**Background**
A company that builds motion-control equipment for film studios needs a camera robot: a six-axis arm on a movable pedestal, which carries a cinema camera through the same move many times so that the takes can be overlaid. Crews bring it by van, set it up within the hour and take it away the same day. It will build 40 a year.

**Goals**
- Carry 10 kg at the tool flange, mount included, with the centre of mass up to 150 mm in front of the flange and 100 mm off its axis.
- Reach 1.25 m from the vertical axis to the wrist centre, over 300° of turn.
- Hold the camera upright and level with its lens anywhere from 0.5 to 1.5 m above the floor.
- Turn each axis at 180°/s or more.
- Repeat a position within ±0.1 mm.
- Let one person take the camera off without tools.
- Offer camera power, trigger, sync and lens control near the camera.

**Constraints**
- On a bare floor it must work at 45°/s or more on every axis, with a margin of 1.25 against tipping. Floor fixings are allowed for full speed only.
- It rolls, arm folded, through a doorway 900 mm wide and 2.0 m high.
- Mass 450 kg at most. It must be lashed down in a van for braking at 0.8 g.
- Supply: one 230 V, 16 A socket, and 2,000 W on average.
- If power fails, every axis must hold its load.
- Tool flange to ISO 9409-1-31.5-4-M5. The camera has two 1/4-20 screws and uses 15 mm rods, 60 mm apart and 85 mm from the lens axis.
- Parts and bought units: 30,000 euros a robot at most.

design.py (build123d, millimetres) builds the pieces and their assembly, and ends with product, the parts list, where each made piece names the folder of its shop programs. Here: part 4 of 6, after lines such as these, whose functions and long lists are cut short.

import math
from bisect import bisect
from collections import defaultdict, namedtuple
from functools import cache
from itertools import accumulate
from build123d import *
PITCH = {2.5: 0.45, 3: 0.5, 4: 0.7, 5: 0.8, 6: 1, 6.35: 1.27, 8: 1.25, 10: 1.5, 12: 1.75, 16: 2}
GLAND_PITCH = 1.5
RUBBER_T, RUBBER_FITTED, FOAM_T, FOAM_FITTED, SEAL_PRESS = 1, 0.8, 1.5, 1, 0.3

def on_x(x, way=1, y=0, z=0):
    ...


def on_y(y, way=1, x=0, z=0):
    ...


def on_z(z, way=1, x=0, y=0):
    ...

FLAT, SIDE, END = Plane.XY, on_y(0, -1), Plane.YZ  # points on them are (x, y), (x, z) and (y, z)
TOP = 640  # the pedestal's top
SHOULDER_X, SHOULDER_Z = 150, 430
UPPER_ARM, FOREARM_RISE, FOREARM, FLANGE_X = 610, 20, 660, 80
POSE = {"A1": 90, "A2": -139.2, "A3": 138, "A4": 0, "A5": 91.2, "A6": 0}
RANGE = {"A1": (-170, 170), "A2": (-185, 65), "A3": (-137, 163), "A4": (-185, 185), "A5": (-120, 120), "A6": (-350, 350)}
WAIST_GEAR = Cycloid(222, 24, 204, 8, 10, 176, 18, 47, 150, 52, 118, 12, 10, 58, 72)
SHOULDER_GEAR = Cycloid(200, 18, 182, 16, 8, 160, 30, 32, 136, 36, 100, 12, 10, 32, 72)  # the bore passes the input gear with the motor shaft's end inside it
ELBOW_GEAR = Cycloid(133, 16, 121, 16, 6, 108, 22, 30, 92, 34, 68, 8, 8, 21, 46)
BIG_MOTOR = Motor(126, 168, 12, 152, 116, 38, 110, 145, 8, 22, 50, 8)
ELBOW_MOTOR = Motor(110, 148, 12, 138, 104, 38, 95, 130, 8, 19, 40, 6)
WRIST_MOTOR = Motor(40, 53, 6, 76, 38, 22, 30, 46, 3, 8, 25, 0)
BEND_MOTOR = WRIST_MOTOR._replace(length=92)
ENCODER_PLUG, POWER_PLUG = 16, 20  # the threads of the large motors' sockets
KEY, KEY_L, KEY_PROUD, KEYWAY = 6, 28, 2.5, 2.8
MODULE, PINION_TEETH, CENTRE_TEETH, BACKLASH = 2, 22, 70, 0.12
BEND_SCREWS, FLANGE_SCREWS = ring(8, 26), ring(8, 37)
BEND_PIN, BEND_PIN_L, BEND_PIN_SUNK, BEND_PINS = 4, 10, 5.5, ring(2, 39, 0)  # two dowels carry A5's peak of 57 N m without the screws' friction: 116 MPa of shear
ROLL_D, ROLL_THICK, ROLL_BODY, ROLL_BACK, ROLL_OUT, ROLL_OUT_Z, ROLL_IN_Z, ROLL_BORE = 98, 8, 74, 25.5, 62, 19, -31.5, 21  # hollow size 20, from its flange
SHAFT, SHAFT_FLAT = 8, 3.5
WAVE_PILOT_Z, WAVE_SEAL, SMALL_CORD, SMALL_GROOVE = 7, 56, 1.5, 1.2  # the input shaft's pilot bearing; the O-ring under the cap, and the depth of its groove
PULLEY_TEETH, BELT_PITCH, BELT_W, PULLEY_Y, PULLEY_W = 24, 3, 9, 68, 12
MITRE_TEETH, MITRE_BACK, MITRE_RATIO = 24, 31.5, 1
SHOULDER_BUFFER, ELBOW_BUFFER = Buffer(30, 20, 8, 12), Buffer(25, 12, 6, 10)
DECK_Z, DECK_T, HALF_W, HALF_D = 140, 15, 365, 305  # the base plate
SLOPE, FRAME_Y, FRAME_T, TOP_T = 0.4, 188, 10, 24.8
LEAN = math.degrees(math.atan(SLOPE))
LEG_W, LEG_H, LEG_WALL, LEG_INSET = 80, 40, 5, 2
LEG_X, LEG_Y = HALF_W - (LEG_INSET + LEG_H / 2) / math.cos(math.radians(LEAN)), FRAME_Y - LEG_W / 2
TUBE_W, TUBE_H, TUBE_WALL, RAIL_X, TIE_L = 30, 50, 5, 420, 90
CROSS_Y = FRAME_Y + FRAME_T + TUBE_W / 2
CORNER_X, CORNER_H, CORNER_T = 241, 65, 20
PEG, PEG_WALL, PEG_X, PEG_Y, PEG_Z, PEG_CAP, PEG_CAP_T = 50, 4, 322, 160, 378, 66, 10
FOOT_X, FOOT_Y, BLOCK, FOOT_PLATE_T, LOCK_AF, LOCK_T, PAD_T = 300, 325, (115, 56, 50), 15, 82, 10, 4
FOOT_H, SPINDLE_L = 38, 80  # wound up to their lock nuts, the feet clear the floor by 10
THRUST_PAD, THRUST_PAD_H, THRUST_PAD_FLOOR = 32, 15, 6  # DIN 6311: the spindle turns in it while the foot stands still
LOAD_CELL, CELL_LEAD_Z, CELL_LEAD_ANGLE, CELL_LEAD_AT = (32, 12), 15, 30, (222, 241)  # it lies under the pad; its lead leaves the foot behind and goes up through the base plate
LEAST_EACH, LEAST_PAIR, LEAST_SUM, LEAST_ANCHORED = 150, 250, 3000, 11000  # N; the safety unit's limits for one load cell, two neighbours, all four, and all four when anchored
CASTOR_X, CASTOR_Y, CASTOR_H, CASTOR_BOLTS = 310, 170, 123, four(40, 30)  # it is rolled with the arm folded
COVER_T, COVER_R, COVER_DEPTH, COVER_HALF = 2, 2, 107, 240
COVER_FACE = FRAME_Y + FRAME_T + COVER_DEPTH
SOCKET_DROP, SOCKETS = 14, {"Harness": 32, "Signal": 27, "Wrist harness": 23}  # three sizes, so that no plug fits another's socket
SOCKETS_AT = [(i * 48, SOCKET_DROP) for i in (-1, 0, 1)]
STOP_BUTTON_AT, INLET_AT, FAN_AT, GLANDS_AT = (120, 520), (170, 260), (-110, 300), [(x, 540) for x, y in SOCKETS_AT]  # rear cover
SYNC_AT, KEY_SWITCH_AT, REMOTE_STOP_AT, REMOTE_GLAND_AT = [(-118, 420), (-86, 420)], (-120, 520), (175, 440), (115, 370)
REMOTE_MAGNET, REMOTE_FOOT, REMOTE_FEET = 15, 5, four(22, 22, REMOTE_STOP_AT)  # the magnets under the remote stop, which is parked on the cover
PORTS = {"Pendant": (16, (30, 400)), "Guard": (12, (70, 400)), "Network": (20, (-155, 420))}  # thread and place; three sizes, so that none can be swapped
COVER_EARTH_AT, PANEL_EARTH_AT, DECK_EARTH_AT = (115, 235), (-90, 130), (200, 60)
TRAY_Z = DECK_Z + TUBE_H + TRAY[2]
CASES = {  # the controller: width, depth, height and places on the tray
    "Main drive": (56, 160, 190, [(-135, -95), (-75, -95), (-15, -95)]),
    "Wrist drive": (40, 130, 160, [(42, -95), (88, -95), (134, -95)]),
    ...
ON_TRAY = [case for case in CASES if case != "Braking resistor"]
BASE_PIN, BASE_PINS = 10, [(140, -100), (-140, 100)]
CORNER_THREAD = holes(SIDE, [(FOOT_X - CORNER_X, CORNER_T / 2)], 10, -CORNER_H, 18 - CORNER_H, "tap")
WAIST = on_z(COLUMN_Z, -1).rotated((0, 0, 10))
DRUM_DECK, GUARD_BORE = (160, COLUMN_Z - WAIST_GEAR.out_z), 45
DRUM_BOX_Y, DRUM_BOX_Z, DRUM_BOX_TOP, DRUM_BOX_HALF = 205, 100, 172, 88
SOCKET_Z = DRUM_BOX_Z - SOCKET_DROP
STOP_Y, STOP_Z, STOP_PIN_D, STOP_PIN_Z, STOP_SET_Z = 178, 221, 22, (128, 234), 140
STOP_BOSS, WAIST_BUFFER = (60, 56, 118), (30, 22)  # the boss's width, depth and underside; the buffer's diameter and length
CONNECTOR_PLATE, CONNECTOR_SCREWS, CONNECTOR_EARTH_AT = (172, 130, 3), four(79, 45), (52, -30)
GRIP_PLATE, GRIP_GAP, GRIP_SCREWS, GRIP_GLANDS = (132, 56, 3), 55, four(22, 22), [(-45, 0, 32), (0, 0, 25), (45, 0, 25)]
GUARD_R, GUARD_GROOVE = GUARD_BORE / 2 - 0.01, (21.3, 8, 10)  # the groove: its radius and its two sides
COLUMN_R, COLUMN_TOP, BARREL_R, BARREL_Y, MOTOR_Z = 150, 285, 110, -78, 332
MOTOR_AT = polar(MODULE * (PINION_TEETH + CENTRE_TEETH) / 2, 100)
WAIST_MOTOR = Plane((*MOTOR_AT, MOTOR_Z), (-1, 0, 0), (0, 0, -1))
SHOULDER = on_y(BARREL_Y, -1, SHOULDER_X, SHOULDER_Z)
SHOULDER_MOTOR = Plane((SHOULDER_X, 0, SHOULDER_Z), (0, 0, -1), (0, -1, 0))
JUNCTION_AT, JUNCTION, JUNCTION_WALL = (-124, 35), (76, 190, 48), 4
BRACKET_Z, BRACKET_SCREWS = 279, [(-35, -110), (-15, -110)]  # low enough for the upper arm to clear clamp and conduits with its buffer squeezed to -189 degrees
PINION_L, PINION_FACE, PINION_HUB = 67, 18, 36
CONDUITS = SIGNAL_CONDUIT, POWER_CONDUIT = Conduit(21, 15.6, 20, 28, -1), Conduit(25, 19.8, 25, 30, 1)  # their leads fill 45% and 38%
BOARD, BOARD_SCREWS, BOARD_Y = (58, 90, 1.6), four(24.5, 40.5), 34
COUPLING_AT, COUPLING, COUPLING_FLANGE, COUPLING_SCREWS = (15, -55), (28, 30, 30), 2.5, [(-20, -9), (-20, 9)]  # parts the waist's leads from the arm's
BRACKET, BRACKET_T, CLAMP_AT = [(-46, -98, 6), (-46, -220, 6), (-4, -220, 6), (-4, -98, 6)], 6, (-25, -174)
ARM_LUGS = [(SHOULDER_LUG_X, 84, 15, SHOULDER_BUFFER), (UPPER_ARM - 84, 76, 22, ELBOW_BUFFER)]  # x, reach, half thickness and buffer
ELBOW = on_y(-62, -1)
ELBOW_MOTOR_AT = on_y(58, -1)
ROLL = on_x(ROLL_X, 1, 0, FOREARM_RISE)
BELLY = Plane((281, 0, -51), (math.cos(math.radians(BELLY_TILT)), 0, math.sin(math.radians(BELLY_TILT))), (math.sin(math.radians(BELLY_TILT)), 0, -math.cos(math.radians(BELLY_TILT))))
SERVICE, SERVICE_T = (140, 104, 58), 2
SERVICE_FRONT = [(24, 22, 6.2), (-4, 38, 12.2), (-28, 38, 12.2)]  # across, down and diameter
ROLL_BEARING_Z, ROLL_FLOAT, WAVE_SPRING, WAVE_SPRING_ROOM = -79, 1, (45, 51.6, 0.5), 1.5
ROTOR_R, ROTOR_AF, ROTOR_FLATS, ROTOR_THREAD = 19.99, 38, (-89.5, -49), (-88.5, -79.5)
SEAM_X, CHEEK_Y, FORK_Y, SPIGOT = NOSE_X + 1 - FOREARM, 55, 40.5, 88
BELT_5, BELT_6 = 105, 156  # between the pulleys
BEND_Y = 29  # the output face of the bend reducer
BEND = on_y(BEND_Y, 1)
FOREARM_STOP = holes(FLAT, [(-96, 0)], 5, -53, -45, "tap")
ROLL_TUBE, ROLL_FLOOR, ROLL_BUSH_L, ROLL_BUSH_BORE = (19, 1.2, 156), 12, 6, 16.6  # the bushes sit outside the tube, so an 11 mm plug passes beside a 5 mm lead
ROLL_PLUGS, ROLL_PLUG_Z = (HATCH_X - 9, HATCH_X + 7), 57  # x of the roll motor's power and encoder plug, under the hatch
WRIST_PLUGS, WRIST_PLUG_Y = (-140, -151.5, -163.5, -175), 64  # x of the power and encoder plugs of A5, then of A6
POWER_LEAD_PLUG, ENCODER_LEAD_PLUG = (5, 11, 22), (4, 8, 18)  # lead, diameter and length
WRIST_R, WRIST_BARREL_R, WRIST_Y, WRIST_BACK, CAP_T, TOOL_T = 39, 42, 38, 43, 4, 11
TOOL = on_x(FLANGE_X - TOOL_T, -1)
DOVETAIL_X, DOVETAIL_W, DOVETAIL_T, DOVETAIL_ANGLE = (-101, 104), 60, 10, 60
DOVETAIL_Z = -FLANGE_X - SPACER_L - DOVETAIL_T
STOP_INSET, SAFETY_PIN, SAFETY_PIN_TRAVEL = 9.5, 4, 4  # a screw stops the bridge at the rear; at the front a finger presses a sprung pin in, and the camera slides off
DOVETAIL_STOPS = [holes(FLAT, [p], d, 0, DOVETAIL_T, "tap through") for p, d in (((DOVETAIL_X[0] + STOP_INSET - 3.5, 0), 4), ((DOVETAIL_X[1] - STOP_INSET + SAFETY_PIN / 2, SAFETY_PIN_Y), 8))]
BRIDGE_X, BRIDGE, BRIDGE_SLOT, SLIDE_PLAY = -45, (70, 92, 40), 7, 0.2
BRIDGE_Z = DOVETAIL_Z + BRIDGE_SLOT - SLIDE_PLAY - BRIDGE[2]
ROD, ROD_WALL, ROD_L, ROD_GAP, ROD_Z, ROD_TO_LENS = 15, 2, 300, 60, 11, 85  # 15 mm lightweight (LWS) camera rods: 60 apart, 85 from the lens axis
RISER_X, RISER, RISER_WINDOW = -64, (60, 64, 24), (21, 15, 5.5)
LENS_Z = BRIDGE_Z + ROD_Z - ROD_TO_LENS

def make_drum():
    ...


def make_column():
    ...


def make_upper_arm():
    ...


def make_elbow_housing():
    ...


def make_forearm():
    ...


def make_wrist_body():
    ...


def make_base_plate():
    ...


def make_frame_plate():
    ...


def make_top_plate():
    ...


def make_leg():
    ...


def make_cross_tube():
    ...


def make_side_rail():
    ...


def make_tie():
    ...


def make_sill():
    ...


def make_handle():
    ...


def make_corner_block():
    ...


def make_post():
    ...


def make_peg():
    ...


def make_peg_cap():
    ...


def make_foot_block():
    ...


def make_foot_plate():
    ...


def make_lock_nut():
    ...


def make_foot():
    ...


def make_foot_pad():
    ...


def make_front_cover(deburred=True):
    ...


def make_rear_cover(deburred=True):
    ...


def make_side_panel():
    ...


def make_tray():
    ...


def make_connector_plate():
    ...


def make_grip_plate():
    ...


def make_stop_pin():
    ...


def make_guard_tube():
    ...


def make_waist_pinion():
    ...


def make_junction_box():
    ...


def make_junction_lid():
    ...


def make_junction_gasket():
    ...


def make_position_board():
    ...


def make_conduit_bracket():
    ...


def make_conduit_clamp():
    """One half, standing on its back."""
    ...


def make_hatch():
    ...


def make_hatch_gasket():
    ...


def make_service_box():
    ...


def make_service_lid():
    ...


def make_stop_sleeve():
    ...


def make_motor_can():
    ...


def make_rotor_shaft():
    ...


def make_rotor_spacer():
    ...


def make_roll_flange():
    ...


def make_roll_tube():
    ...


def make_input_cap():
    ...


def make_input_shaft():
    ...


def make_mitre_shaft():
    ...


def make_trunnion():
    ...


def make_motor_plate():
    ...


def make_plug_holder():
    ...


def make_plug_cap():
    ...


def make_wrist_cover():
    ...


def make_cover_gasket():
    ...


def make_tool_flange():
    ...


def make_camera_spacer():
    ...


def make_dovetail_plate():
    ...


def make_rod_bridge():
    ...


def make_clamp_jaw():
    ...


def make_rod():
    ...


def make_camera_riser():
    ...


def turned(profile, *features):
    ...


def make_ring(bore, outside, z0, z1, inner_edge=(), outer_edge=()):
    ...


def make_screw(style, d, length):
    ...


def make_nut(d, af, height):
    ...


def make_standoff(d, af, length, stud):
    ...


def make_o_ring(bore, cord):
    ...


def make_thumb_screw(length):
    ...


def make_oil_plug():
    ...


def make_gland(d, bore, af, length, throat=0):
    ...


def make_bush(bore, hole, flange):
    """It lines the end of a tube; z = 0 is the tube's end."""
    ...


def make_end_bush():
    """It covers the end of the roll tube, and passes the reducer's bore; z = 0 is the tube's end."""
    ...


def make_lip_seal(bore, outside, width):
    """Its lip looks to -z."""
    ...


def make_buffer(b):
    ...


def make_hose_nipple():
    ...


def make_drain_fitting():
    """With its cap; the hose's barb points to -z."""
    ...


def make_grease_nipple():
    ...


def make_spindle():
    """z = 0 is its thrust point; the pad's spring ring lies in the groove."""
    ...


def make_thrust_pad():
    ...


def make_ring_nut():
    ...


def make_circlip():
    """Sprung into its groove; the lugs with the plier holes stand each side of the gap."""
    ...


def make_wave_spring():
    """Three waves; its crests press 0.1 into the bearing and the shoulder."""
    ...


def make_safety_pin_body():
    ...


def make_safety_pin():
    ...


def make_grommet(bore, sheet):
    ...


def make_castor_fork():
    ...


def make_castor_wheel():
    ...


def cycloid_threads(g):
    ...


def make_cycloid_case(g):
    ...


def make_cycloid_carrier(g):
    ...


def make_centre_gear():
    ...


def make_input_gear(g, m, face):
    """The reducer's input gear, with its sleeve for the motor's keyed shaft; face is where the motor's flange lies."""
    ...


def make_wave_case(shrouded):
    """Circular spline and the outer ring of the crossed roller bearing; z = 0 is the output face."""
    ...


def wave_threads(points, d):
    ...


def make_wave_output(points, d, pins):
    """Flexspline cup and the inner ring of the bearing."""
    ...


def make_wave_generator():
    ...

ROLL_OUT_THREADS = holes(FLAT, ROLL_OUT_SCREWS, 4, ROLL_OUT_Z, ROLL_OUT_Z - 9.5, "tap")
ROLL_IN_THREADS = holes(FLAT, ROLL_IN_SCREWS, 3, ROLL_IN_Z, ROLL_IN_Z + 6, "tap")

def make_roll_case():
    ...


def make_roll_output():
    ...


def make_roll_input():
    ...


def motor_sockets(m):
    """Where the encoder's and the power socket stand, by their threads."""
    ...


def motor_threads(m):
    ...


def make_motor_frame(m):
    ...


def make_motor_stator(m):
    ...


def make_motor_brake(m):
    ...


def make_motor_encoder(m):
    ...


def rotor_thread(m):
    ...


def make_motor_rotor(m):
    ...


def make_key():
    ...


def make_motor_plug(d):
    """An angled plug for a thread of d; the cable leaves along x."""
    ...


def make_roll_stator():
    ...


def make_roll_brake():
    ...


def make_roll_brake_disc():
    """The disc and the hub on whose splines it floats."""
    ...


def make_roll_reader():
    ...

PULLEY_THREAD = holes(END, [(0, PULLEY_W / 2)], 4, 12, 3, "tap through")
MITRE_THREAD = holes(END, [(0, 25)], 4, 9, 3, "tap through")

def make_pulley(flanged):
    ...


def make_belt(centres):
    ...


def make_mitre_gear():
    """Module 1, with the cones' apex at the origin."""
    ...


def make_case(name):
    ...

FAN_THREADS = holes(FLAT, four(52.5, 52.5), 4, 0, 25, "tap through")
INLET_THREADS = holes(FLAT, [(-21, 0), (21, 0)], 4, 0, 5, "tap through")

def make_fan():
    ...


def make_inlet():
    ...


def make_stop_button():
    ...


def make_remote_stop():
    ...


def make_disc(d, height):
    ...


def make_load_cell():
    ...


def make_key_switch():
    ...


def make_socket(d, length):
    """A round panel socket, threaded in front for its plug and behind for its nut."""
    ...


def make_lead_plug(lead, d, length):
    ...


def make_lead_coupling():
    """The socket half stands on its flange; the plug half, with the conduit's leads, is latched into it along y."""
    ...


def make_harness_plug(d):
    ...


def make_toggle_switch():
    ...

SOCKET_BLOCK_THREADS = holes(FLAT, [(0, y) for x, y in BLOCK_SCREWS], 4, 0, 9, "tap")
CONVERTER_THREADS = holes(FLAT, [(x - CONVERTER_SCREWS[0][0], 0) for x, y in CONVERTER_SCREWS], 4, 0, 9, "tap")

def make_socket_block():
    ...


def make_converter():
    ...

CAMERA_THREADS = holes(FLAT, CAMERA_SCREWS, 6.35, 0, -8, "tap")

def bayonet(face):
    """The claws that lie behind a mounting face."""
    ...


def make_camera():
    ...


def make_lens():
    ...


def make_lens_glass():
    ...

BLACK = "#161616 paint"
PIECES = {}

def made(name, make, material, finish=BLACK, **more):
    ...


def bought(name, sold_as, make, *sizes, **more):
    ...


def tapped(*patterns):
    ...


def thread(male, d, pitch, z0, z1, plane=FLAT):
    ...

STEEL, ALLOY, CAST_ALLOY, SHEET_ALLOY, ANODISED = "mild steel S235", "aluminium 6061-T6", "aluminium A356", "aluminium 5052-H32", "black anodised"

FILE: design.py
for title, maker in {"Base plate": make_base_plate, "Frame plate": make_frame_plate, "Top plate": make_top_plate, "Leg": make_leg, "Cross tube": make_cross_tube, "Side rail": make_side_rail, "Tie": make_tie,
                     "Sill": make_sill, "Handle": make_handle, "Peg": make_peg, "Peg cap": make_peg_cap, "Foot block": make_foot_block, "Foot plate": make_foot_plate, "Lock nut": make_lock_nut, "Foot": make_foot,
                     "Side panel": make_side_panel, "Connector plate": make_connector_plate, "Conduit bracket": make_conduit_bracket}.items():
    made(title, maker, STEEL)
made("Corner block", make_corner_block, STEEL, threads=tapped(CORNER_THREAD))
made("Post", make_post, STEEL, "blackened steel", threads=[thread(True, 10, 1.5, -3, -14)])
made("Foot pad", make_foot_pad, "rubber NBR", "black rubber")
made("Front cover", make_front_cover, "steel DC01")
made("Rear cover", make_rear_cover, "steel DC01")
made("Tray", make_tray, STEEL, "zinc steel")
made("Waist drum", make_drum, "cast iron")
made("Column", make_column, "cast iron")
made("Upper arm", make_upper_arm, CAST_ALLOY)
made("Elbow housing", make_elbow_housing, CAST_ALLOY)
made("Forearm", make_forearm, CAST_ALLOY, threads=tapped(FOREARM_STOP))
made("Wrist body", make_wrist_body, CAST_ALLOY)
made("Guard tube", make_guard_tube, "steel C45", "blackened steel")

made("Stop pin", make_stop_pin, "structural steel S355", "blackened steel")
made("Grip plate", make_grip_plate, STEEL, "zinc steel")
made("Waist pinion", make_waist_pinion, "case-hardening steel 16MnCr5", "bright steel")
made("Junction box", make_junction_box, ALLOY, ANODISED)
made("Junction lid", make_junction_lid, SHEET_ALLOY, ANODISED)
made("Position board", make_position_board, "FR4", "green")
made("Conduit clamp", make_conduit_clamp, "PA12", "black plastic")
made("Stop sleeve", make_stop_sleeve, "steel C45", "blackened steel")
made("Hatch", make_hatch, SHEET_ALLOY)
made("Service box", make_service_box, SHEET_ALLOY)
made("Service lid", make_service_lid, SHEET_ALLOY)
made("Motor can", make_motor_can, ALLOY, "aluminium")
made("Rotor shaft", make_rotor_shaft, "steel C45", "bright steel", threads=[thread(True, 40, 1, *ROTOR_THREAD)])
made("Rotor spacer", make_rotor_spacer, "steel C45", "bright steel")
made("Roll flange", make_roll_flange, "aluminium 7075-T6", "aluminium")
made("Roll tube", make_roll_tube, ALLOY, "aluminium")
made("Input cap", make_input_cap, ALLOY, ANODISED)
made("Input shaft", make_input_shaft, "steel C45", "bright steel")
made("Mitre shaft", make_mitre_shaft, "steel C45", "bright steel")
made("Trunnion", make_trunnion, "steel C45", "bright steel")
made("Motor plate", make_motor_plate, ALLOY, "aluminium")
made("Wrist cover", make_wrist_cover, "PA12")
made("Plug holder", make_plug_holder, "PA12", "black plastic")
made("Plug cap", make_plug_cap, "PA12", "black plastic")
made("Cover gasket", make_cover_gasket, "foam", "black rubber")
made("Tool flange", make_tool_flange, "alloy steel 42CrMo4", "blackened steel")
for title, maker in {"Camera spacer": make_camera_spacer, "Dovetail plate": make_dovetail_plate, "Rod bridge": make_rod_bridge, "Clamp jaw": make_clamp_jaw, "Rod": make_rod, "Camera riser": make_camera_riser}.items():
    made(title, maker, ALLOY, ANODISED)
made("Junction gasket", make_junction_gasket, "rubber NBR", "black rubber")
made("Hatch gasket", make_hatch_gasket, "rubber NBR", "black rubber")

BRIGHT, DARK = {"material": "alloy steel", "finish": "bright steel"}, {"material": "alloy steel", "finish": "blackened steel"}
for title, gear, label, masses in (("Waist", WAIST_GEAR, "hollow cycloidal reducer size 50, 32.54 to 1, 490 N m, on two angular contact bearings", (7000, 6300)),
                                   ("Shoulder", SHOULDER_GEAR, "cycloidal reducer size 80, 121 to 1, 784 N m, on two angular contact bearings", (3800, 5800)),
                                   ("Elbow", ELBOW_GEAR, "cycloidal reducer size 25, 81 to 1, 245 N m, on two angular contact bearings", (1500, 2300))):
    bought(f"{title} reducer case", label, make_cycloid_case, gear, grams=masses[0], **DARK)
    bought(f"{title} reducer carrier", label, make_cycloid_carrier, gear, grams=masses[1], threads=tapped(cycloid_threads(gear)), **BRIGHT)
    bought(f"{title} reducer seal", f"ORING {gear.pilot - 4}x2", make_o_ring, gear.pilot - 4, 2)
for title, gear in (("Large", SHOULDER_GEAR), ("Small", ELBOW_GEAR)):
    bought(f"{title} carrier seal", f"ORING {gear.face_seal}x2", make_o_ring, gear.face_seal, 2)
bought("Guard tube seal", "ORING 42x1.5", make_o_ring, 42.3, 1.5)
bought("Wave case seal", f"ORING {WAVE_SEAL}x{SMALL_CORD}", make_o_ring, WAVE_SEAL, SMALL_CORD)
bought("Wrist face seal", f"ORING 28x{SMALL_CORD}", make_o_ring, 28, SMALL_CORD)
bought("Waist centre gear", PIECES["Waist reducer case"][1]["bought"], make_centre_gear, grams=1700, **BRIGHT)
bought("Shoulder input gear", PIECES["Shoulder reducer case"][1]["bought"], make_input_gear, SHOULDER_GEAR, BIG_MOTOR, BARREL_Y, grams=340, **BRIGHT)
bought("Elbow input gear", PIECES["Elbow reducer case"][1]["bought"], make_input_gear, ELBOW_GEAR, ELBOW_MOTOR, -120, grams=370, **BRIGHT)
for title, motor, label, masses in (("Main", BIG_MOTOR, "AC servo motor 2 kW, 230 V, 6 N m, 18 N m peak, 4500 rpm, with 24 V brake and multi-turn absolute encoder", (1900, 3000, 2200, 1100, 150)),
                                    ("Elbow", ELBOW_MOTOR, "AC servo motor 1 kW, 230 V, 3.2 N m, 9.6 N m peak, 4500 rpm, with 24 V brake and multi-turn absolute encoder", (1400, 1900, 1400, 800, 150))):
    bought(f"{title} motor frame", label, make_motor_frame, motor, grams=masses[0], material="aluminium", finish=BLACK, threads=[thread(True, d, 1, 0, 6, s) for d, s in motor_sockets(motor).items()])
    bought(f"{title} motor stator", label, make_motor_stator, motor, grams=masses[1], material="steel", finish="copper")
    bought(f"{title} motor rotor", label, make_motor_rotor, motor, grams=masses[2], threads=tapped(rotor_thread(motor)), **BRIGHT)
    bought(f"{title} motor brake", label, make_motor_brake, motor, grams=masses[3], material="steel", finish="zinc steel")
    bought(f"{title} motor encoder", label, make_motor_encoder, motor, grams=masses[4], material="aluminium", finish="green")
    bought(f"{title} motor seal", f"ORING {motor.pilot + 4}x2", make_o_ring, motor.pilot + 4, 2)
for title, motor, label, masses in (("Wrist", WRIST_MOTOR, "AC servo motor 100 W, 230 V, 0.32 N m, 1.1 N m peak, 6000 rpm, with 24 V brake and multi-turn absolute encoder", (500, 130)),
                                    ("Bend", BEND_MOTOR, "AC servo motor 150 W, 230 V, 0.48 N m, 1.7 N m peak, 6000 rpm, with 24 V brake and multi-turn absolute encoder", (610, 170))):
    bought(f"{title} motor frame", label, make_motor_frame, motor, grams=masses[0], material="steel", finish=BLACK, threads=tapped(motor_threads(motor)))
    bought(f"{title} motor rotor", label, make_motor_rotor, motor, grams=masses[1], **BRIGHT)
label = "strain wave reducer, hollow unit 20, 80 to 1, 34 N m, bore 21, on a crossed roller bearing for 187 N m of running tilt, 14.6 kN dynamic, 22 kN static"
bought("Roll reducer case", label, make_roll_case, grams=760, **DARK)
bought("Roll flexspline", label, make_roll_output, grams=330, threads=tapped(ROLL_OUT_THREADS), **BRIGHT)
bought("Roll wave generator", label, make_roll_input, grams=200, threads=tapped(ROLL_IN_THREADS), **BRIGHT)
for title, label, points, size, pins in (("Bend", "strain wave reducer, flat unit 20, 100 to 1, 28 N m, 57 N m peak, on a crossed roller bearing, with two dowel holes", BEND_SCREWS, 4, BEND_PINS),
                                         ("Flange", "strain wave reducer, flat unit 20, 50 to 1, 17 N m, 39 N m peak, on a crossed roller bearing", FLANGE_SCREWS, 3, [])):
    bought(f"{title} reducer case", label, make_wave_case, title == "Flange", grams=620 if title == "Flange" else 300, **DARK)
    bought(f"{title} flexspline", label, make_wave_output, points, size, pins, grams=160, threads=tapped(wave_threads(points, size)), **BRIGHT)
    bought(f"{title} wave generator", label, make_wave_generator, grams=75, **BRIGHT)
label = "frameless servo motor kit 70 x 10, 230 V, 0.75 N m, 2.3 N m peak, 400 W at 5100 rpm"
bought("Roll stator", label, make_roll_stator, grams=180, material="steel", finish="copper")
bought("Roll rotor", label, make_ring, 40, 49.8, 0, 10, grams=60, material="steel", finish="nickel")
label = "spring-applied ring brake 1.5 N m, 24 V, its disc on a splined hub, bore 40 with two flats"
bought("Roll brake", label, make_roll_brake, grams=300, material="steel", finish="zinc steel")
bought("Roll brake disc", label, make_roll_brake_disc, grams=80, **BRIGHT)
label = "multi-turn absolute magnetic encoder ring and reader 52, bore 40, 5 V, turns counted on a 3.6 V battery"
bought("Roll encoder ring", label, make_ring, 40, 52, -32, -25, grams=45, **DARK)
bought("Roll encoder reader", label, make_roll_reader, grams=20, material="aluminium", finish="green")
bought("Ring nut", "slotted ring nut M40 x 1, 50 x 6", make_ring_nut, grams=31, threads=[thread(False, 40, 1, 0, 6)], **DARK)
for title, label, (bore, outside, width, inner), more in (("686", "BEARING 686", (6, 13, 5, 8.2), {}), ("688", "BEARING 688", (8, 16, 5, 10.6), {}), ("608", "BEARING 608", (8, 22, 7, 12.5), {}),
                                                          ("6807", "ball bearing 6807, 35 x 47 x 7", (35, 47, 7, 38.8), {"grams": 15, **BRIGHT}), ("6808", "ball bearing 6808, 40 x 52 x 7", (40, 52, 7, 43.8), {"grams": 17, **BRIGHT})):
    bought(f"Bearing {title} inner ring", label, make_ring, bore, inner, 0, width, [0.25], **more)
    bought(f"Bearing {title} outer ring", label, make_ring, inner + 0.1, outside, 0, width, [], [0.25], **more)
bought("Waist seal", "shaft seal 45 x 60 x 8, NBR", turned, [(GUARD_R - SEAL_PRESS, 5), (24, 3), (26, 6), (28, 6), (28, 0), (30 + SEAL_PRESS / 2, 0), (30 + SEAL_PRESS / 2, 8), (24, 8)], material="rubber NBR", finish="black rubber", grams=16)
for title, sizes, grams in (("Wrist seal", (40, 47, 4), 4), ("Input seal", (10, 17, 3), 1), ("Mitre seal", (8, 12, 3), 0.6)):
    bought(title, "shaft seal {} x {} x {}, NBR on a steel ring".format(*sizes), make_lip_seal, *sizes, material="rubber NBR", finish="black rubber", grams=grams)
for title, size in (("Shoulder cap", 62), ("Elbow cap", 40)):
    bought(title, f"sealing end cap {size} x 7, NBR on a steel core", turned, [(0, 5.5), (size / 2 - 2, 5.5), (size / 2 - 2, 0), ((size + SEAL_PRESS) / 2, 0, 0.5), ((size + SEAL_PRESS) / 2, 7, 0.5), (0, 7)],
           material="rubber NBR", finish="black rubber", grams=size // 3)
bought("Key", "parallel key DIN 6885 A 6 x 6 x 28", make_key, grams=7, **BRIGHT)
bought("End washer", "shaft end washer 9 x 30 x 3", make_ring, 9, 30, 0, 3, grams=15, **BRIGHT)
bought("Foot washer", "ISO7089 M16", make_ring, 17, 30, 0, 3, finish="blackened steel")
bought("Peg washer", "ISO7089 M16", make_ring, 17, 30, 0, 3, finish="blackened steel")
for title in ("Flanged", "Plain"):
    bought(f"{title} pulley", f"hubless {title.lower()} pulley for a 3 mm round-tooth belt, 24 teeth, bore 8", make_pulley, title == "Flanged", material="aluminium", finish="aluminium", grams=12, threads=tapped(PULLEY_THREAD))
for title, centres in (("Bend belt", BELT_5), ("Flange belt", BELT_6)):
    bought(title, f"timing belt round-tooth 3 mm, 9 wide, endless, {2 * centres + PULLEY_TEETH * BELT_PITCH} long", make_belt, centres, material="rubber", finish="black rubber", grams=7, flexible=True)
bought("Mitre gear", "hardened mitre gear, module 1, 24 teeth, bore 8", make_mitre_gear, grams=38, threads=tapped(MITRE_THREAD), **BRIGHT)
for title, buffer, grams in (("Buffer", SHOULDER_BUFFER, 32), ("Elbow buffer", ELBOW_BUFFER, 16)):
    bought(title, "polyurethane buffer {} x {}, 92 Shore A, with M{} x {} stud".format(*buffer), make_buffer, buffer, material="TPU", finish="black rubber", grams=grams, threads=[thread(True, buffer.stud, PITCH[buffer.stud], 0, -buffer.stud_l)])
bought("Waist buffer", f"polyurethane tube buffer {WAIST_BUFFER[0]} x {WAIST_BUFFER[1]}, bore {STOP_PIN_D}, 92 Shore A", make_ring, STOP_PIN_D, WAIST_BUFFER[0], -WAIST_BUFFER[1], 0, (), [1], material="TPU", finish="black rubber", grams=9)
bought("Oil plug", "screw plug M10 with sealing washer", make_oil_plug, material="steel", finish="zinc steel", grams=9, threads=[thread(True, 10, 1.5, 0, -8)])
bought("Hose nipple", "hose nipple M6 for a 4 mm bore, with sealing washer", make_hose_nipple, material="brass", finish="nickel", grams=4, threads=[thread(True, 6, 1, 0, -6)])
bought("Drain fitting", "bulkhead drain fitting M10 with screw cap, for a hose of 4 mm bore", make_drain_fitting, material="brass", finish="nickel", grams=22, threads=[thread(True, 10, 1.5, 0, -14)])
bought("Grease nipple", "straight cone-head grease nipple, M6 x 1", make_grease_nipple, material="steel", finish="blackened steel", grams=3, threads=[thread(True, 6, 1, 0, -5.5)])
label = f"thrust screw DIN 6332 M16 x {SPINDLE_L} with its swivel pad DIN 6311 {THRUST_PAD}"
bought("Spindle", label, make_spindle, grams=100, threads=[thread(True, 16, 2, 12, SPINDLE_L)], **DARK)
bought("Thrust pad", label, make_thrust_pad, grams=85, **DARK)
label = f"sprung stop pin M8 x {DOVETAIL_T}, pin {SAFETY_PIN}, travel {SAFETY_PIN_TRAVEL}, 5 N"
bought("Safety pin body", label, make_safety_pin_body, grams=3, threads=[thread(True, 8, 1.25, 0, DOVETAIL_T)], **DARK)
bought("Safety pin", label, make_safety_pin, grams=1, **BRIGHT)
bought("Nut M16", "ISO4032 M16", make_nut, 16, 24, 14.8, finish="bright steel")
bought("Nut M5", "ISO4032 M5", make_nut, 5, 8, 4.7, finish="blackened steel")
bought("Nut M4", "ISO4032 M4", make_nut, 4, 7, 3.2, finish="zinc steel")
bought("Dowel", "ISO2338 5x16", turned, [(0, 0), (2.5, 0, 0.4), (2.5, 16, 0.4), (0, 16)])
bought("Bend dowel", f"ISO2338 {BEND_PIN}x{BEND_PIN_L}", turned, [(0, 0), (BEND_PIN / 2, 0, 0.4), (BEND_PIN / 2, BEND_PIN_L, 0.4), (0, BEND_PIN_L)])
bought("Circlip", "bore circlip DIN 472 22 x 1, groove 23 x 1.1", make_circlip, material="spring steel", finish="blackened steel", grams=1, flexible=True)
bought("Mitre shim", "shim ring 8 x 12 x 1", make_ring, 8.05, 12, 0, 1, grams=0.5, **BRIGHT)
bought("Wave spring", "wave spring washer {1} x {0} x {2}, 3.5 high when free, 60 N at 1.5".format(*WAVE_SPRING), make_wave_spring, material="spring steel", finish="blackened steel", grams=2, flexible=True)
bought("Nut M3", "ISO4032 M3", make_nut, 3, 5.5, 2.4, finish="zinc steel")
bought("Block washer", "ISO7089 M12", make_ring, 13, 24, 0, 2.5, finish="blackened steel")
bought("Base dowel", f"ISO2338 {BASE_PIN}x30", turned, [(0, 0), (BASE_PIN / 2, 0, 1), (BASE_PIN / 2, 30, 1), (0, 30)])
bought("Rod plug", "ribbed tube plug for 15 x 2 tube", turned, [(0, -9), (5.6, -9, 0.8), (5.6, 0), (ROD / 2, 0), (ROD / 2, 2, 0.8), (0, 2)], material="LDPE", finish="black plastic", grams=1)
label = "swivel castor, top plate 100 x 85, 90 x 32 polyurethane, 250 kg"
bought("Castor fork", label, make_castor_fork, material="steel", finish="blackened steel", grams=560)
bought("Castor wheel", label, make_castor_wheel, material="PA6", finish="black plastic", grams=160)
for title, (size, af, length, stud) in {"Long standoff": (5, 10, 105, 8), "Short standoff": (5, 10, 75, 8), "Grip standoff": (5, 8, GRIP_GAP, 0), "Service standoff": (4, 7, SERVICE[2] - 2 * SERVICE_T, 0), "Board standoff": (3, 5.5, 8, 3.5)}.items():
    bought(title, f"hexagon standoff M{size} x {length}", make_standoff, size, af, length, stud, material="steel", finish="zinc steel", grams=round(af * af * length * 0.006),
           threads=[thread(False, size, PITCH[size], length, max(length - 2.5 * size, 1)), thread(bool(stud), size, PITCH[size], 0, -stud or 2.5 * size)])
for title, length in (("Rod thumb screw", 10), ("Slide thumb screw", 25)):
    bought(title, f"knurled thumb screw M5 x {length}", make_thumb_screw, length, material="steel", finish="blackened steel", grams=12, threads=[thread(True, 5, 0.8, 0, -length)])
bought("Camera screw", "socket cap screw 1/4-20 UNC x 7/16", make_screw, "ISO4762", 6.35, 11, grams=5, threads=[thread(True, 6.35, 1.27, 0, -11)], **BRIGHT)
PLASTIC = {"material": "PA6", "finish": "black plastic"}
for title, c, grams in (("Conduit plug", SIGNAL_CONDUIT, 45), ("Power conduit plug", POWER_CONDUIT, 55)):
    bought(title, f"straight fitting M{c.thread} x 1.5 for {c.d} mm corrugated conduit, IP66", make_gland, c.thread, c.d + 0.4, c.af, 30, c.bore, material="zinc", finish=BLACK, grams=grams, threads=[thread(True, c.thread, GLAND_PITCH, 0, -8)])
bought("Guard bush", "edge bush for a 39 mm bore", make_bush, 35, 39, 44, grams=3, **PLASTIC)
bought("Roll bush", f"push-on end bush for a 19 mm tube, bore {ROLL_BUSH_BORE}", make_end_bush, grams=1, **PLASTIC)
for size, bore, af, length, takes in ((16, 9.2, 19, 21, "split, for a ready-made lead of 5 to 9 mm"), (25, 16.5, 30, 26, "split, with an insert for several ready-made leads"), (32, 20, 36, 31, "split, with an insert for several ready-made leads")):
    bought(f"Cable gland M{size}", f"low-profile gland M{size} x 1.5, IP68, {takes}", make_gland, size, bore, af, length, grams=size**2 // 32, threads=[thread(True, size, GLAND_PITCH, 0, -8)], **PLASTIC)
bought("Grommet", "rubber grommet, bore 8, for 2 mm sheet", make_grommet, 8, SERVICE_T, material="rubber", finish="black rubber", grams=3)
bought("Deck grommet", f"rubber cable bush, bore 4, for a {DECK_T} mm wall", make_grommet, 4, DECK_T, material="rubber", finish="black rubber", grams=2)
bought("Lead bush", "silicone cable bush 4 x 6 x 6", make_ring, 4.1, 6.2, 0, 6, material="silicone", finish="black rubber", grams=0.2)
bought("Lead plug", "in-line motor plug and socket, six poles, 250 V 9 A, coded for its axis", make_lead_plug, *POWER_LEAD_PLUG, material="PA6", finish="white plastic", grams=4)
bought("Encoder lead plug", "in-line encoder plug and socket, five poles, 30 V 1 A, coded for its axis", make_lead_plug, *ENCODER_LEAD_PLUG, grams=2, **PLASTIC)
bought("Lead coupling", "latching rectangular plug and flanged socket, keyed, four six-pole inserts, two earth poles and eight signal poles, 400 V 16 A", make_lead_coupling, material="PA6", finish="grey plastic", grams=35)
NICKEL = {"material": "brass", "finish": "nickel"}
bought("Motor plug", "angled M23 servo plug, keyed, six poles, 630 V 28 A", make_motor_plug, POWER_PLUG, material="zinc", finish="nickel", grams=110, threads=[thread(False, POWER_PLUG, 1, 0, 6)])
bought("Encoder plug", "angled M17 encoder plug, keyed, eight poles, 63 V 3 A", make_motor_plug, ENCODER_PLUG, material="zinc", finish="nickel", grams=60, threads=[thread(False, ENCODER_PLUG, 1, 0, 6)])
for (title, size), poles in zip(SOCKETS.items(), ("19 poles, 630 V 25 A", "26 poles, 63 V 8 A", "19 poles, 400 V 10 A")):
    bought(f"{title} socket", f"round panel socket M{size}, keyed, {poles}", make_socket, size, 16, grams=size**2 // 11, threads=[thread(True, size, 1.5, 0, -16), thread(True, size, 1.5, 2, 2 + 0.4 * size)], **NICKEL)
    bought(f"{title} plug", f"round cable plug M{size}, keyed, {poles}", make_harness_plug, size, grams=size**2 // 6, threads=[thread(False, size, 1.5, 3, 2 + 0.4 * size)], **NICKEL)
bought("Camera socket", "round panel socket M12, 12 V 5 A", make_socket, 12, 14, grams=12, threads=[thread(True, 12, 1, 0, -14)], **NICKEL)
for (title, (size, _)), kind, pitch in zip(PORTS.items(), ("twelve poles, 60 V 3 A", "eight poles, 30 V 2 A", "RJ45"), (1.5, 1, 1.5)):
    bought(f"{title} socket", f"round panel socket M{size}, keyed, {kind}", make_socket, size, 14, grams=size**2 // 12, threads=[thread(True, size, pitch, 0, -14)], **NICKEL)
bought("Sync socket", "insulated BNC panel socket, 75 ohm", make_socket, 12, 14, grams=10, threads=[thread(True, 12, 1, 0, -14)], **NICKEL)
bought("Toggle switch", "toggle switch 28 V 6 A", make_toggle_switch, grams=6, threads=[thread(True, 6, 0.75, -2, 7)], **NICKEL)
for size, pitch, af, height in ((6, 0.75, 9, 2), (12, 1, 15, 3), (16, 1.5, 19, 2.8), (20, 1.5, 24, 3), (22, 1, 27, 5), (23, 1.5, 27, 4), (25, 1.5, 30, 3.5), (27, 1.5, 32, 4), (32, 1.5, 36, 4)):
    bought(f"Panel nut M{size}", f"panel nut M{size} x {pitch}", make_nut, size, af, height, grams=round(0.0085 * height * (0.87 * af**2 - 0.79 * size**2), 1), threads=[thread(False, size, pitch, 0, height)], **NICKEL)
bought("Emergency stop", "emergency stop button 22 mm, two break contacts, 24 V 2 A", make_stop_button, material="PA6", finish="#c0281e plastic", grams=60, threads=[thread(True, 22, 1, 0, -14)])
bought("Remote stop", "emergency stop station 68 x 68, two break contacts, 24 V 2 A, with 8 m lead", make_remote_stop, material="PA6", finish="yellow plastic", grams=230)
bought("Remote stop magnet", f"MAGNET {REMOTE_MAGNET}x{REMOTE_FOOT}", make_disc, REMOTE_MAGNET, REMOTE_FOOT, finish="nickel")
bought("Load cell", "button load cell {} x {}, 10 kN, total error 0.5% once zeroed, two bridges, 24 V, two 4 to 20 mA outputs".format(*LOAD_CELL), make_load_cell, grams=70, **BRIGHT)
bought("Key switch", "panel key switch 22 mm, 2 positions, maintained, 1 NO + 1 NC, 24 V 2 A", make_key_switch, grams=70, threads=[thread(True, 22, 1, 0, -14)], **PLASTIC)
bought("Mains inlet", "IEC C20 inlet with plug retainer and two-pole breaker switch, 250 V 16 A", make_inlet, grams=70, threads=tapped(INLET_THREADS), **PLASTIC)
bought("Fan", "fan 120 x 25, 24 V 4 W", make_fan, grams=160, threads=tapped(FAN_THREADS), **PLASTIC)
bought("Socket block", "socket block for lens control, trigger and sync, three sockets, 12 V 3 A", make_socket_block, material="aluminium", finish=ANODISED, grams=80, threads=tapped(SOCKET_BLOCK_THREADS))
bought("Camera converter", "DC-DC converter 24 V to 12 V 5 A, fused", make_converter, material="aluminium", finish="aluminium", grams=170, threads=tapped(CONVERTER_THREADS))
bought("Earth lug", "earth terminal, ring lug M4, 2.5 mm2", make_ring, 4.3, 12, 0, 1, material="copper", finish="zinc steel", grams=1)
bought("Earth stud", "weld stud M4 x 10, ISO 13918 PT, steel 4.8, copper plated", turned, [(0, 0), (2.75, 0), (2.75, 1), (2, 1), (2, 10, 0.4), (0, 10)], material=STEEL, finish="copper", grams=1, threads=[thread(True, 4, 0.7, 2, 10)])
for title, label, grams in (("Main drive", "servo drive 2 kW, 230 V, 10 A, 30 A peak, with encoder input, DC link terminals, 30 A chopper, safe torque off, safely limited speed and position, and brake output", 1900),
                            ("Wrist drive", "servo drive 400 W, 230 V, 2.8 A, 8.5 A peak, with encoder input, DC link terminals, safe torque off, safely limited speed and position, and brake output", 900),
                            ("Motion computer", "fanless motion computer, 24 V 30 W, with trigger, sync and lens control ports", 1300), ("Power supply", "enclosed power supply 230 V to 24 V 10 A, fused", 900),
                            ("Hold-up module", "capacitor hold-up module 24 V 10 A, 2 s, with mains-fail output", 700),
                            ("Safety unit", "two-channel safety controller with four pairs of 4 to 20 mA inputs (0.1%, stored zeros) and two contactors, 230 V 25 A; "
                                            f"limits {LEAST_EACH} N each, {LEAST_PAIR} N for two neighbours, {LEAST_SUM} N in all, {LEAST_ANCHORED} N anchored", 1300),
                            ("Mains filter", "mains filter 250 V 16 A", 350),
                            ("Braking resistor", "braking resistor in a steel guard, 15 ohm 400 W, 10 kW for 1 s, with a thermal switch that opens at 160 C", 900)):
    bought(title, label, make_case, title, material="aluminium", finish="grey paint", grams=grams)
label = "cine camera with battery and 35 mm lens"
bought("Camera", label, make_camera, material="aluminium", finish="black plastic", grams=950, threads=tapped(CAMERA_THREADS))
bought("Lens mount", label, turned, [*bayonet(-15), (40.5, -15, 1), (40.5, -3, 1), *bayonet(-3)[::-1]], material="aluminium", finish="aluminium", grams=150)
bought("Lens", label, make_lens, material="aluminium", finish=ANODISED, grams=1000)
bought("Lens glass", label, make_lens_glass, material="glass", finish="clear", grams=40)

# ================================================================ placing the copies
Copy = namedtuple("Copy", "name place middle")
LOTS, BODIES, COUNT = defaultdict(list), defaultdict(list), defaultdict(int)
SCREW_STYLES = {"Screw": "ISO4762", "Button screw": "ISO7380", "Sunk screw": "ISO10642", "Set screw": "ISO4026"}


@cache
def shape_of(piece):
    if piece not in PIECES:
        kind, _, size = piece.rpartition(" M")
        bought(piece, f"{SCREW_STYLES[kind]} M{size}", make_screw, SCREW_STYLES[kind], *map(float, size.split("x")), finish="blackened steel")
    shape = PIECES[piece][0]()
    return shape, shape.bounding_box(optimal=False).center()


def put(piece, body, *places, lot=None):
    """Copies of a piece on a body, where {} stands for the copy's number; the lot names them for the joins and the order of assembly."""
    shape, middle = shape_of(piece)
    for place in places:
        COUNT[piece] += 1
        name = f"{piece}-{COUNT[piece]}"
        BODIES[body.format(COUNT[piece])].append(name)
        LOTS[lot or piece].append(Copy(name, place, (place * Pos(middle)).position))
    return [place * shape for place in places]


def at(frame, plane, z=0, turn=0):
    return frame * plane.location * Pos(0, 0, z) * Rot(0, 0, turn)


def over(frame, patterns, grip=0):
    """A place for a screw at each hole, its head on the floor of the counterbore, or grip above the mouth."""
    return [frame * Plane(p + h.out * (grip - (h.head[1] if h.head else 0)), z_dir=h.out).location for h in (patterns if isinstance(patterns, list) else [patterns]) for p in h.mouths]


def on(place, points, z=0, flip=False):
    return [place * Pos(*p[:2], z) * Rot(180 * flip, 0, 0) for p in points]


HALF_TURNS = [Rot(0, 0, 0), Rot(0, 0, 180)]
BASE = Pos(0, 0, TOP)
ARM = BASE * Pos(SHOULDER_X, 0, SHOULDER_Z) * Rot(0, POSE["A2"], 0)
HOUSING = ARM * Pos(UPPER_ARM, 0, 0) * Rot(0, POSE["A3"], 0)
FORK = HOUSING * Pos(FOREARM, 0, FOREARM_RISE)
WRIST = FORK * Rot(0, POSE["A5"], 0)
DECK = Pos(0, 0, DECK_Z - DECK_T)
LEGS = [turn * Pos(LEG_X, j * LEG_Y, DECK_Z) * Rot(0, -LEAN, 0) for turn in HALF_TURNS for j in (-1, 1)]
CROSS_TUBES = [turn * Pos(0, -CROSS_Y, DECK_Z + TUBE_H / 2) for turn in HALF_TURNS]
FRAME_PLATES = [at(turn, SIDE, FRAME_Y) for turn in HALF_TURNS]
CORNERS = [turn * Pos(CORNER_X, y, DECK_Z) * SIDE.location for turn in HALF_TURNS for y in (-CROSS_Y - TUBE_W / 2, CROSS_Y + TUBE_W / 2 + CORNER_T)]
PEGS = [turn * Pos(0, j * PEG_Y, PEG_Z) for turn in HALF_TURNS for j in (-1, 1)]
FEET = [turn * Pos(i * FOOT_X, -FOOT_Y, 0) for turn in HALF_TURNS for i in (-1, 1)]
FEET_TURNED = [foot * Rot(0, 0, i * CELL_LEAD_ANGLE) for foot, i in zip(FEET, (-1, 1, -1, 1))]
FOOT_PLATE_Z = DECK_Z - DECK_T - BLOCK[2] - FOOT_PLATE_T
CASTORS = [DECK * turn * Pos(CASTOR_X, j * CASTOR_Y, 0) * Rot(0, 0, -90 * j) for turn in HALF_TURNS for j in (-1, 1)]
FRONT, REAR = (at(turn, SIDE, -COVER_FACE) for turn in HALF_TURNS[::-1])
PANELS = [turn * Pos(LEG_X, 0, DECK_Z) * Rot(0, -LEAN, 0) * END.offset(LEG_H / 2).location for turn in HALF_TURNS]
CONNECTORS = at(BASE, on_y(DRUM_BOX_Y, 1, 0, DRUM_BOX_Z))
GRIP_AT = CONNECTORS * Pos(0, SOCKET_DROP, -GRIP_GAP - GRIP_PLATE[2])
SOCKET_PLACES = on(CONNECTORS, SOCKETS_AT, CONNECTOR_PLATE[2])

SOCKET_BACKS = on(CONNECTORS, SOCKETS_AT, flip=True)
STUDS = {"front": FRONT * Pos(*COVER_EARTH_AT, COVER_T), "rear": REAR * Pos(*COVER_EARTH_AT, COVER_T),
         "right": on(PANELS[0], [PANEL_EARTH_AT], flip=True)[0], "left": on(PANELS[1], [PANEL_EARTH_AT], flip=True)[0], "drum": on(CONNECTORS, [CONNECTOR_EARTH_AT], flip=True)[0]}
GEAR_1, GEAR_2, GEAR_3, GEAR_4, GEAR_5, GEAR_6 = at(BASE, WAIST), at(BASE, SHOULDER), at(HOUSING, ELBOW), at(HOUSING, ROLL), at(FORK, BEND), at(WRIST, TOOL)
MOTOR_1, MOTOR_2, MOTOR_3 = at(BASE, WAIST_MOTOR), at(BASE, SHOULDER_MOTOR), at(HOUSING, ELBOW_MOTOR_AT)
MOTOR_5, MOTOR_6 = at(FORK, on_y(CHEEK_Y, 1, -BELT_5)), at(FORK, on_y(-CHEEK_Y, -1, -BELT_6))
PINION_AT = BASE * Pos(*MOTOR_AT, MOTOR_Z - PINION_L) * Rot(0, 0, 100 + 180 / PINION_TEETH)
ROTOR_1 = PINION_AT * Pos(0, 0, PINION_L) * Rot(180, 0, 0)
MITRE_AXIS = at(FORK, SIDE, 0, 180 / MITRE_TEETH)
PULLEYS = [GEAR_5 * Pos(0, 0, PULLEY_Y - BEND_Y), MOTOR_5 * Pos(0, 0, PULLEY_Y - CHEEK_Y), MITRE_AXIS * Pos(0, 0, PULLEY_Y), MOTOR_6 * Pos(0, 0, PULLEY_Y - CHEEK_Y)]
MITRES = [at(WRIST, END), MITRE_AXIS]
CHEEKS = [at(FORK, on_y(i * CHEEK_Y, i)) for i in (-1, 1)]
BOX = BASE * Pos(*JUNCTION_AT, COLUMN_TOP)
BOX_LID = BOX * Pos(0, 0, JUNCTION[2] + RUBBER_FITTED)
BOARD_AT = BOX * Pos(0, BOARD_Y, JUNCTION_WALL + 8)
COUPLING_FOOT = BOX * Pos(*COUPLING_AT, JUNCTION_WALL)
CLAMP_FOOT = BASE * Pos(*CLAMP_AT, BRACKET_Z + BRACKET_T)
UNDER = at(HOUSING, BELLY)
LID = UNDER * Pos(0, 0, SERVICE[2] - SERVICE_T)
SERVICE_FACE = [at(UNDER, on_x(0, 1, y, z)) for y, z, d in SERVICE_FRONT]
TOOL_AT = at(WRIST, on_x(FLANGE_X - TOOL_T), 0, 90)
SPACER_AT = TOOL_AT * Pos(0, 0, TOOL_T)
MOUNT = WRIST * Rot(0, -90, 0)
DOVETAIL_AT, BRIDGE_AT, RISER_AT, LENS_AT = (MOUNT * Pos(x, 0, z) for x, z in ((0, DOVETAIL_Z), (BRIDGE_X, BRIDGE_Z), (RISER_X, BRIDGE_Z - RISER[2]), (0, LENS_Z)))
SAFETY_PIN_AT = DOVETAIL_AT * Pos(DOVETAIL_STOPS[1].mouths[0])
ROLL_TUBE_AT = GEAR_4 * Pos(0, 0, ROLL_OUT_Z + ROLL_FLOOR + ROLL_BUSH_L - ROLL_TUBE[2])
ROLL_PLUGS_AT = [at(HOUSING, on_y(0, 1, x, ROLL_PLUG_Z)) for x in ROLL_PLUGS]
WRIST_PLUGS_AT = [FORK * Pos(x, WRIST_PLUG_Y, 0) for x in WRIST_PLUGS]
PLUG_CAP_AT = CHEEKS[1] * Pos(0, 0, WRIST_PLUG_Y - CHEEK_Y)


def face_seal(place, g):
    return place * Pos(0, 0, g.out_z - 0.8)


def key_on(rotor, m):
    return rotor * Pos(m.shaft / 2 + KEY_PROUD - KEY, 0, m.shaft_l - 4 - KEY_L / 2)


def set_screw(place, z):
    return at(place, on_x(SHAFT_FLAT + 5, 1, 0, z))


def plug_on(place, m, d, turn=0):
    return at(place, motor_sockets(m)[d], 0, turn)


def on_buffer_lug(k):
    x, reach, half, buffer = ARM_LUGS[k]
    return [at(ARM, on_z(i * half, i, x, -reach - buffer.d / 2 - 1)) for i in (-1, 1)]


# ================================================================ joints, joins, order and cables
OUT, IN, ALONG, NEAR, FAR = (0, 0, 1), (0, 0, -1), (1, 0, 0), (0, -1, 0), (0, 1, 0)
WORLD = Pos()


def names(*lots):
    return [copy.name for lot in lots for copy in LOTS[lot]]


def toward(place, way):
    return tuple(round(v, 6) + 0 for v in ((place * Pos(way)).position - place.position).normalized())


def hinge(name, on, moves, place):
    span = {"range": [end - POSE[name] for end in RANGE[name]]} if name in RANGE else {}
    return {"name": name, "type": "hinge", "on": on, "moves": moves, "at": place.position, "axis": toward(place, OUT), **span}


def join(how, lot, to, count=1):
    """Each copy of a lot, joined to the nearest of another."""
    return [[copy.name, other.name, how] for copy in LOTS[lot] for other in sorted(LOTS[to], key=lambda other: (other.middle - copy.middle).length)[:count]]


def fit(lot, travel=60, way=OUT, pick=slice(None)):
    """Steps that bring each copy of a lot from that way of its own."""
    steps = defaultdict(list)
    for copy in LOTS[lot][pick]:
        steps[toward(copy.place, way)].append(copy.name)
    return [{"put": copies, "from": side, "travel": travel} for side, copies in steps.items()]


def bring(copies, frame, travel, way=OUT):
    return [{"put": copies, "from": toward(frame, way), "travel": travel}]


def first(lot):
    return [{"put": names(lot)}]


def aside(name, frame, travel, way, *steps):
    """A group that is built on the bench and then brought to its place."""
    return [{"group": name, "steps": sum(steps, [])}, *bring([f"@{name}"], frame, travel, way)]


def bearing(lot, k, frame, way):
    return bring([names(f"{lot} {side} rings")[k] for side in ("outer", "inner")], frame, 30, way)


def at_stud(name):
    k = list(STUDS).index(name)
    return [step for lot in ("Earth stud", "stud lugs", "Nut M4") for step in fit(lot, 20, pick=slice(k, k + 1))]


def via(body, frame, *points):
    return [(body, (frame * Pos(p)).position) for p in points]


def lead(d, *stretches, finish="black rubber", bend=3.2):
    """A cable through the corners of its stretches; each corner is rounded to bend diameters."""
    bodies, corners = zip(*sum(stretches, []))
    ways = [(b - a).normalized() for a, b in zip(corners, corners[1:])]
    turns = [0, *(math.tan(math.radians(a.get_angle(b)) / 2) for a, b in zip(ways, ways[1:])), 0]
    radii = [(b - a).length / max(s + t, 1e-6) for a, b, s, t in zip(corners, corners[1:], turns, turns[1:])]
    through = [(bodies[0], corners[0], ways[0])]
    for k in range(1, len(ways)):
        back = min(radii[k - 1], radii[k], bend * d) * turns[k]
        through += [(bodies[k], corners[k] - ways[k - 1] * back, ways[k - 1]), (bodies[k], corners[k] + ways[k] * back, ways[k])]
    through.append((bodies[-1], corners[-1], ways[-1]))
    return {"d": d, "finish": finish, "through": [spot for spot, after in zip(through, [*through[1:], None]) if not after or (after[1] - spot[1]).length > 1]}


def conduit(size, *stretches):
    """A corrugated conduit through the (point, way) pairs of each (body, frame, ...); between two bodies it hangs free."""
    return {"d": size.d, "finish": "black plastic", "through": [(body, (frame * Pos(p)).position, toward(frame, way)) for body, frame, *spots in stretches for p, way in spots]}


def stud(name):
    return via("frame", STUDS.get(name, Pos(*DECK_EARTH_AT, DECK_Z - 1)), (5.5, 0, 2), (5.5, 0, 30))


def earth(*stretches):
    return lead(3, *stretches, finish="green plastic")


def terminal(case, k, dy, level, dx=0):
    """From a case's terminal rail straight up to a level."""
    width, depth, height, places = CASES[case]
    x, y = places[k][0] + dx, places[k][1] + dy
    return via("frame", WORLD, (x, y, (TRAY_Z if case in ON_TRAY else DECK_Z) + height + 8), (x, y, level))


def link(d, a, b, level):
    return lead(d, terminal(*a, level), terminal(*b, level)[::-1])


DRIVES = [(case, k) for case in ("Main drive", "Wrist drive") for k in range(3)]


def daisy(d, port):
    """From drive to drive."""
    return [link(d, (*a, port + 4.5), (*b, port - 4.5), TRAY_Z + CASES[a[0]][2] + 36) for a, b in zip(DRIVES, DRIVES[1:])]


def chain(d, source, port, level):
    """From a source to the first drive, and on."""
    return [link(d, source, (*DRIVES[0], port - 4.5), level), *daisy(d, port)]


def from_cover(d, place, depth, *target):
    """From a socket or switch in the rear cover, in at its own height, to a terminal."""
    return lead(d, via("frame", REAR, (*place, depth), (*place, 110)), terminal(*target[:3], place[1], *target[3:])[::-1])


def from_foot(k):
    """From a load cell, with slack for the spindle's travel, up through the base plate and between the two rows of cases to the safety unit."""
    foot = FEET_TURNED[k]
    i, j = (math.copysign(1, v) for v in tuple(foot.position)[:2])
    (x, y), lane, dx = CELL_LEAD_AT, 12 + 5 * j, 24 * i + 6 * j
    way = [(i * (FOOT_X - 50), j * y, 60), (i * (FOOT_X - 50), j * y, 108), (i * x, j * y, 108), (i * x, j * y, 232), (i * 169, j * (y - 30), 232), (i * 169, j * 175, 232), (i * 178, j * 120, 232), (i * 178, lane, 232)]
    rail = terminal("Safety unit", 0, -55, 322, dx)
    return lead(4, via(f"foot {k + 1}", foot, (0, LOAD_CELL[0] / 2 - 1, CELL_LEAD_Z), (0, 84, CELL_LEAD_Z)), via("frame", WORLD, *way, (rail[0][1].X, lane, 232), (rail[0][1].X, lane, 322)), rail[::-1])


def remote_lead():
    (x, z), (gland_x, gland_z) = REMOTE_STOP_AT, REMOTE_GLAND_AT
    hank = [(x, z - 44, -20 - REMOTE_FOOT), (x, 305, -20 - REMOTE_FOOT), (x + 48, 305, -16), (x + 48, z + 37, -12), (x - 42, z + 37, -12), (x - 42, 320, -20), (gland_x - 14, 320, -48), (gland_x, gland_z, -48), (gland_x, gland_z, 110)]
    return lead(5, via("frame", REAR, *hank), terminal("Safety unit", 0, 22, gland_z, 36)[::-1])


def to_drum(d, start, socket, dx, dz, finish="black rubber"):
    """From the end of a stretch in the pedestal, through the rear cover, to a plug on the waist drum."""
    (_, y, level), x, z = start[-1][1], GLANDS_AT[socket][0] + dx, GLANDS_AT[socket][1] + dz
    inside = via("frame", WORLD, (x, y + 75, level), (x, 248 - dz, level), (x, 248 - dz, z), (x, 374 - dz, z))
    return lead(d, start, inside, via("frame", BASE, (x, 374 - dz, SOCKET_Z - dz), (x, DRUM_BOX_Y + 59, SOCKET_Z - dz)), finish=finish, bend=30 / d)


def harness(d, source, level, socket, dx, dz):
    return to_drum(d, terminal(*source, level + dz), socket, dx, dz)


def beside(spine, offset):
    """The corners of a strand that keeps its place in a bundle; offset is that place at the spine's start."""
    corners, offset = [Vector(p) for p in spine], Vector(offset)
    ways, strand = [(b - a).normalized() for a, b in zip(corners, corners[1:])], [corners[0] + offset]
    for corner, before, after in zip(corners[1:], ways, [*ways[1:], ways[-1]]):
        offset -= before * (offset.dot(before + after) / before.dot(before + after))
        strand.append(corner + offset)
        offset -= after * offset.dot(after)
    return strand


# The moving cables are robot grade, for 360 degrees of twist a metre. A slack turn in the drum gives A1 1 m to twist (170 degrees a metre); a loop in the elbow and a coil in the forearm give A4 0.8 m (230).
WAIST_SLACK = [(0, 0, DRUM_DECK[0]), (0, 0, 24), (-86, 0, 24), (-86, -86, 24), (86, -86, 45), (86, 15, 74), (62, 58, SOCKET_Z)]
ELBOW_SLACK = [(222, 0, FOREARM_RISE), (114, 0, FOREARM_RISE), (114, -28, 38), (150, -24, 38)]
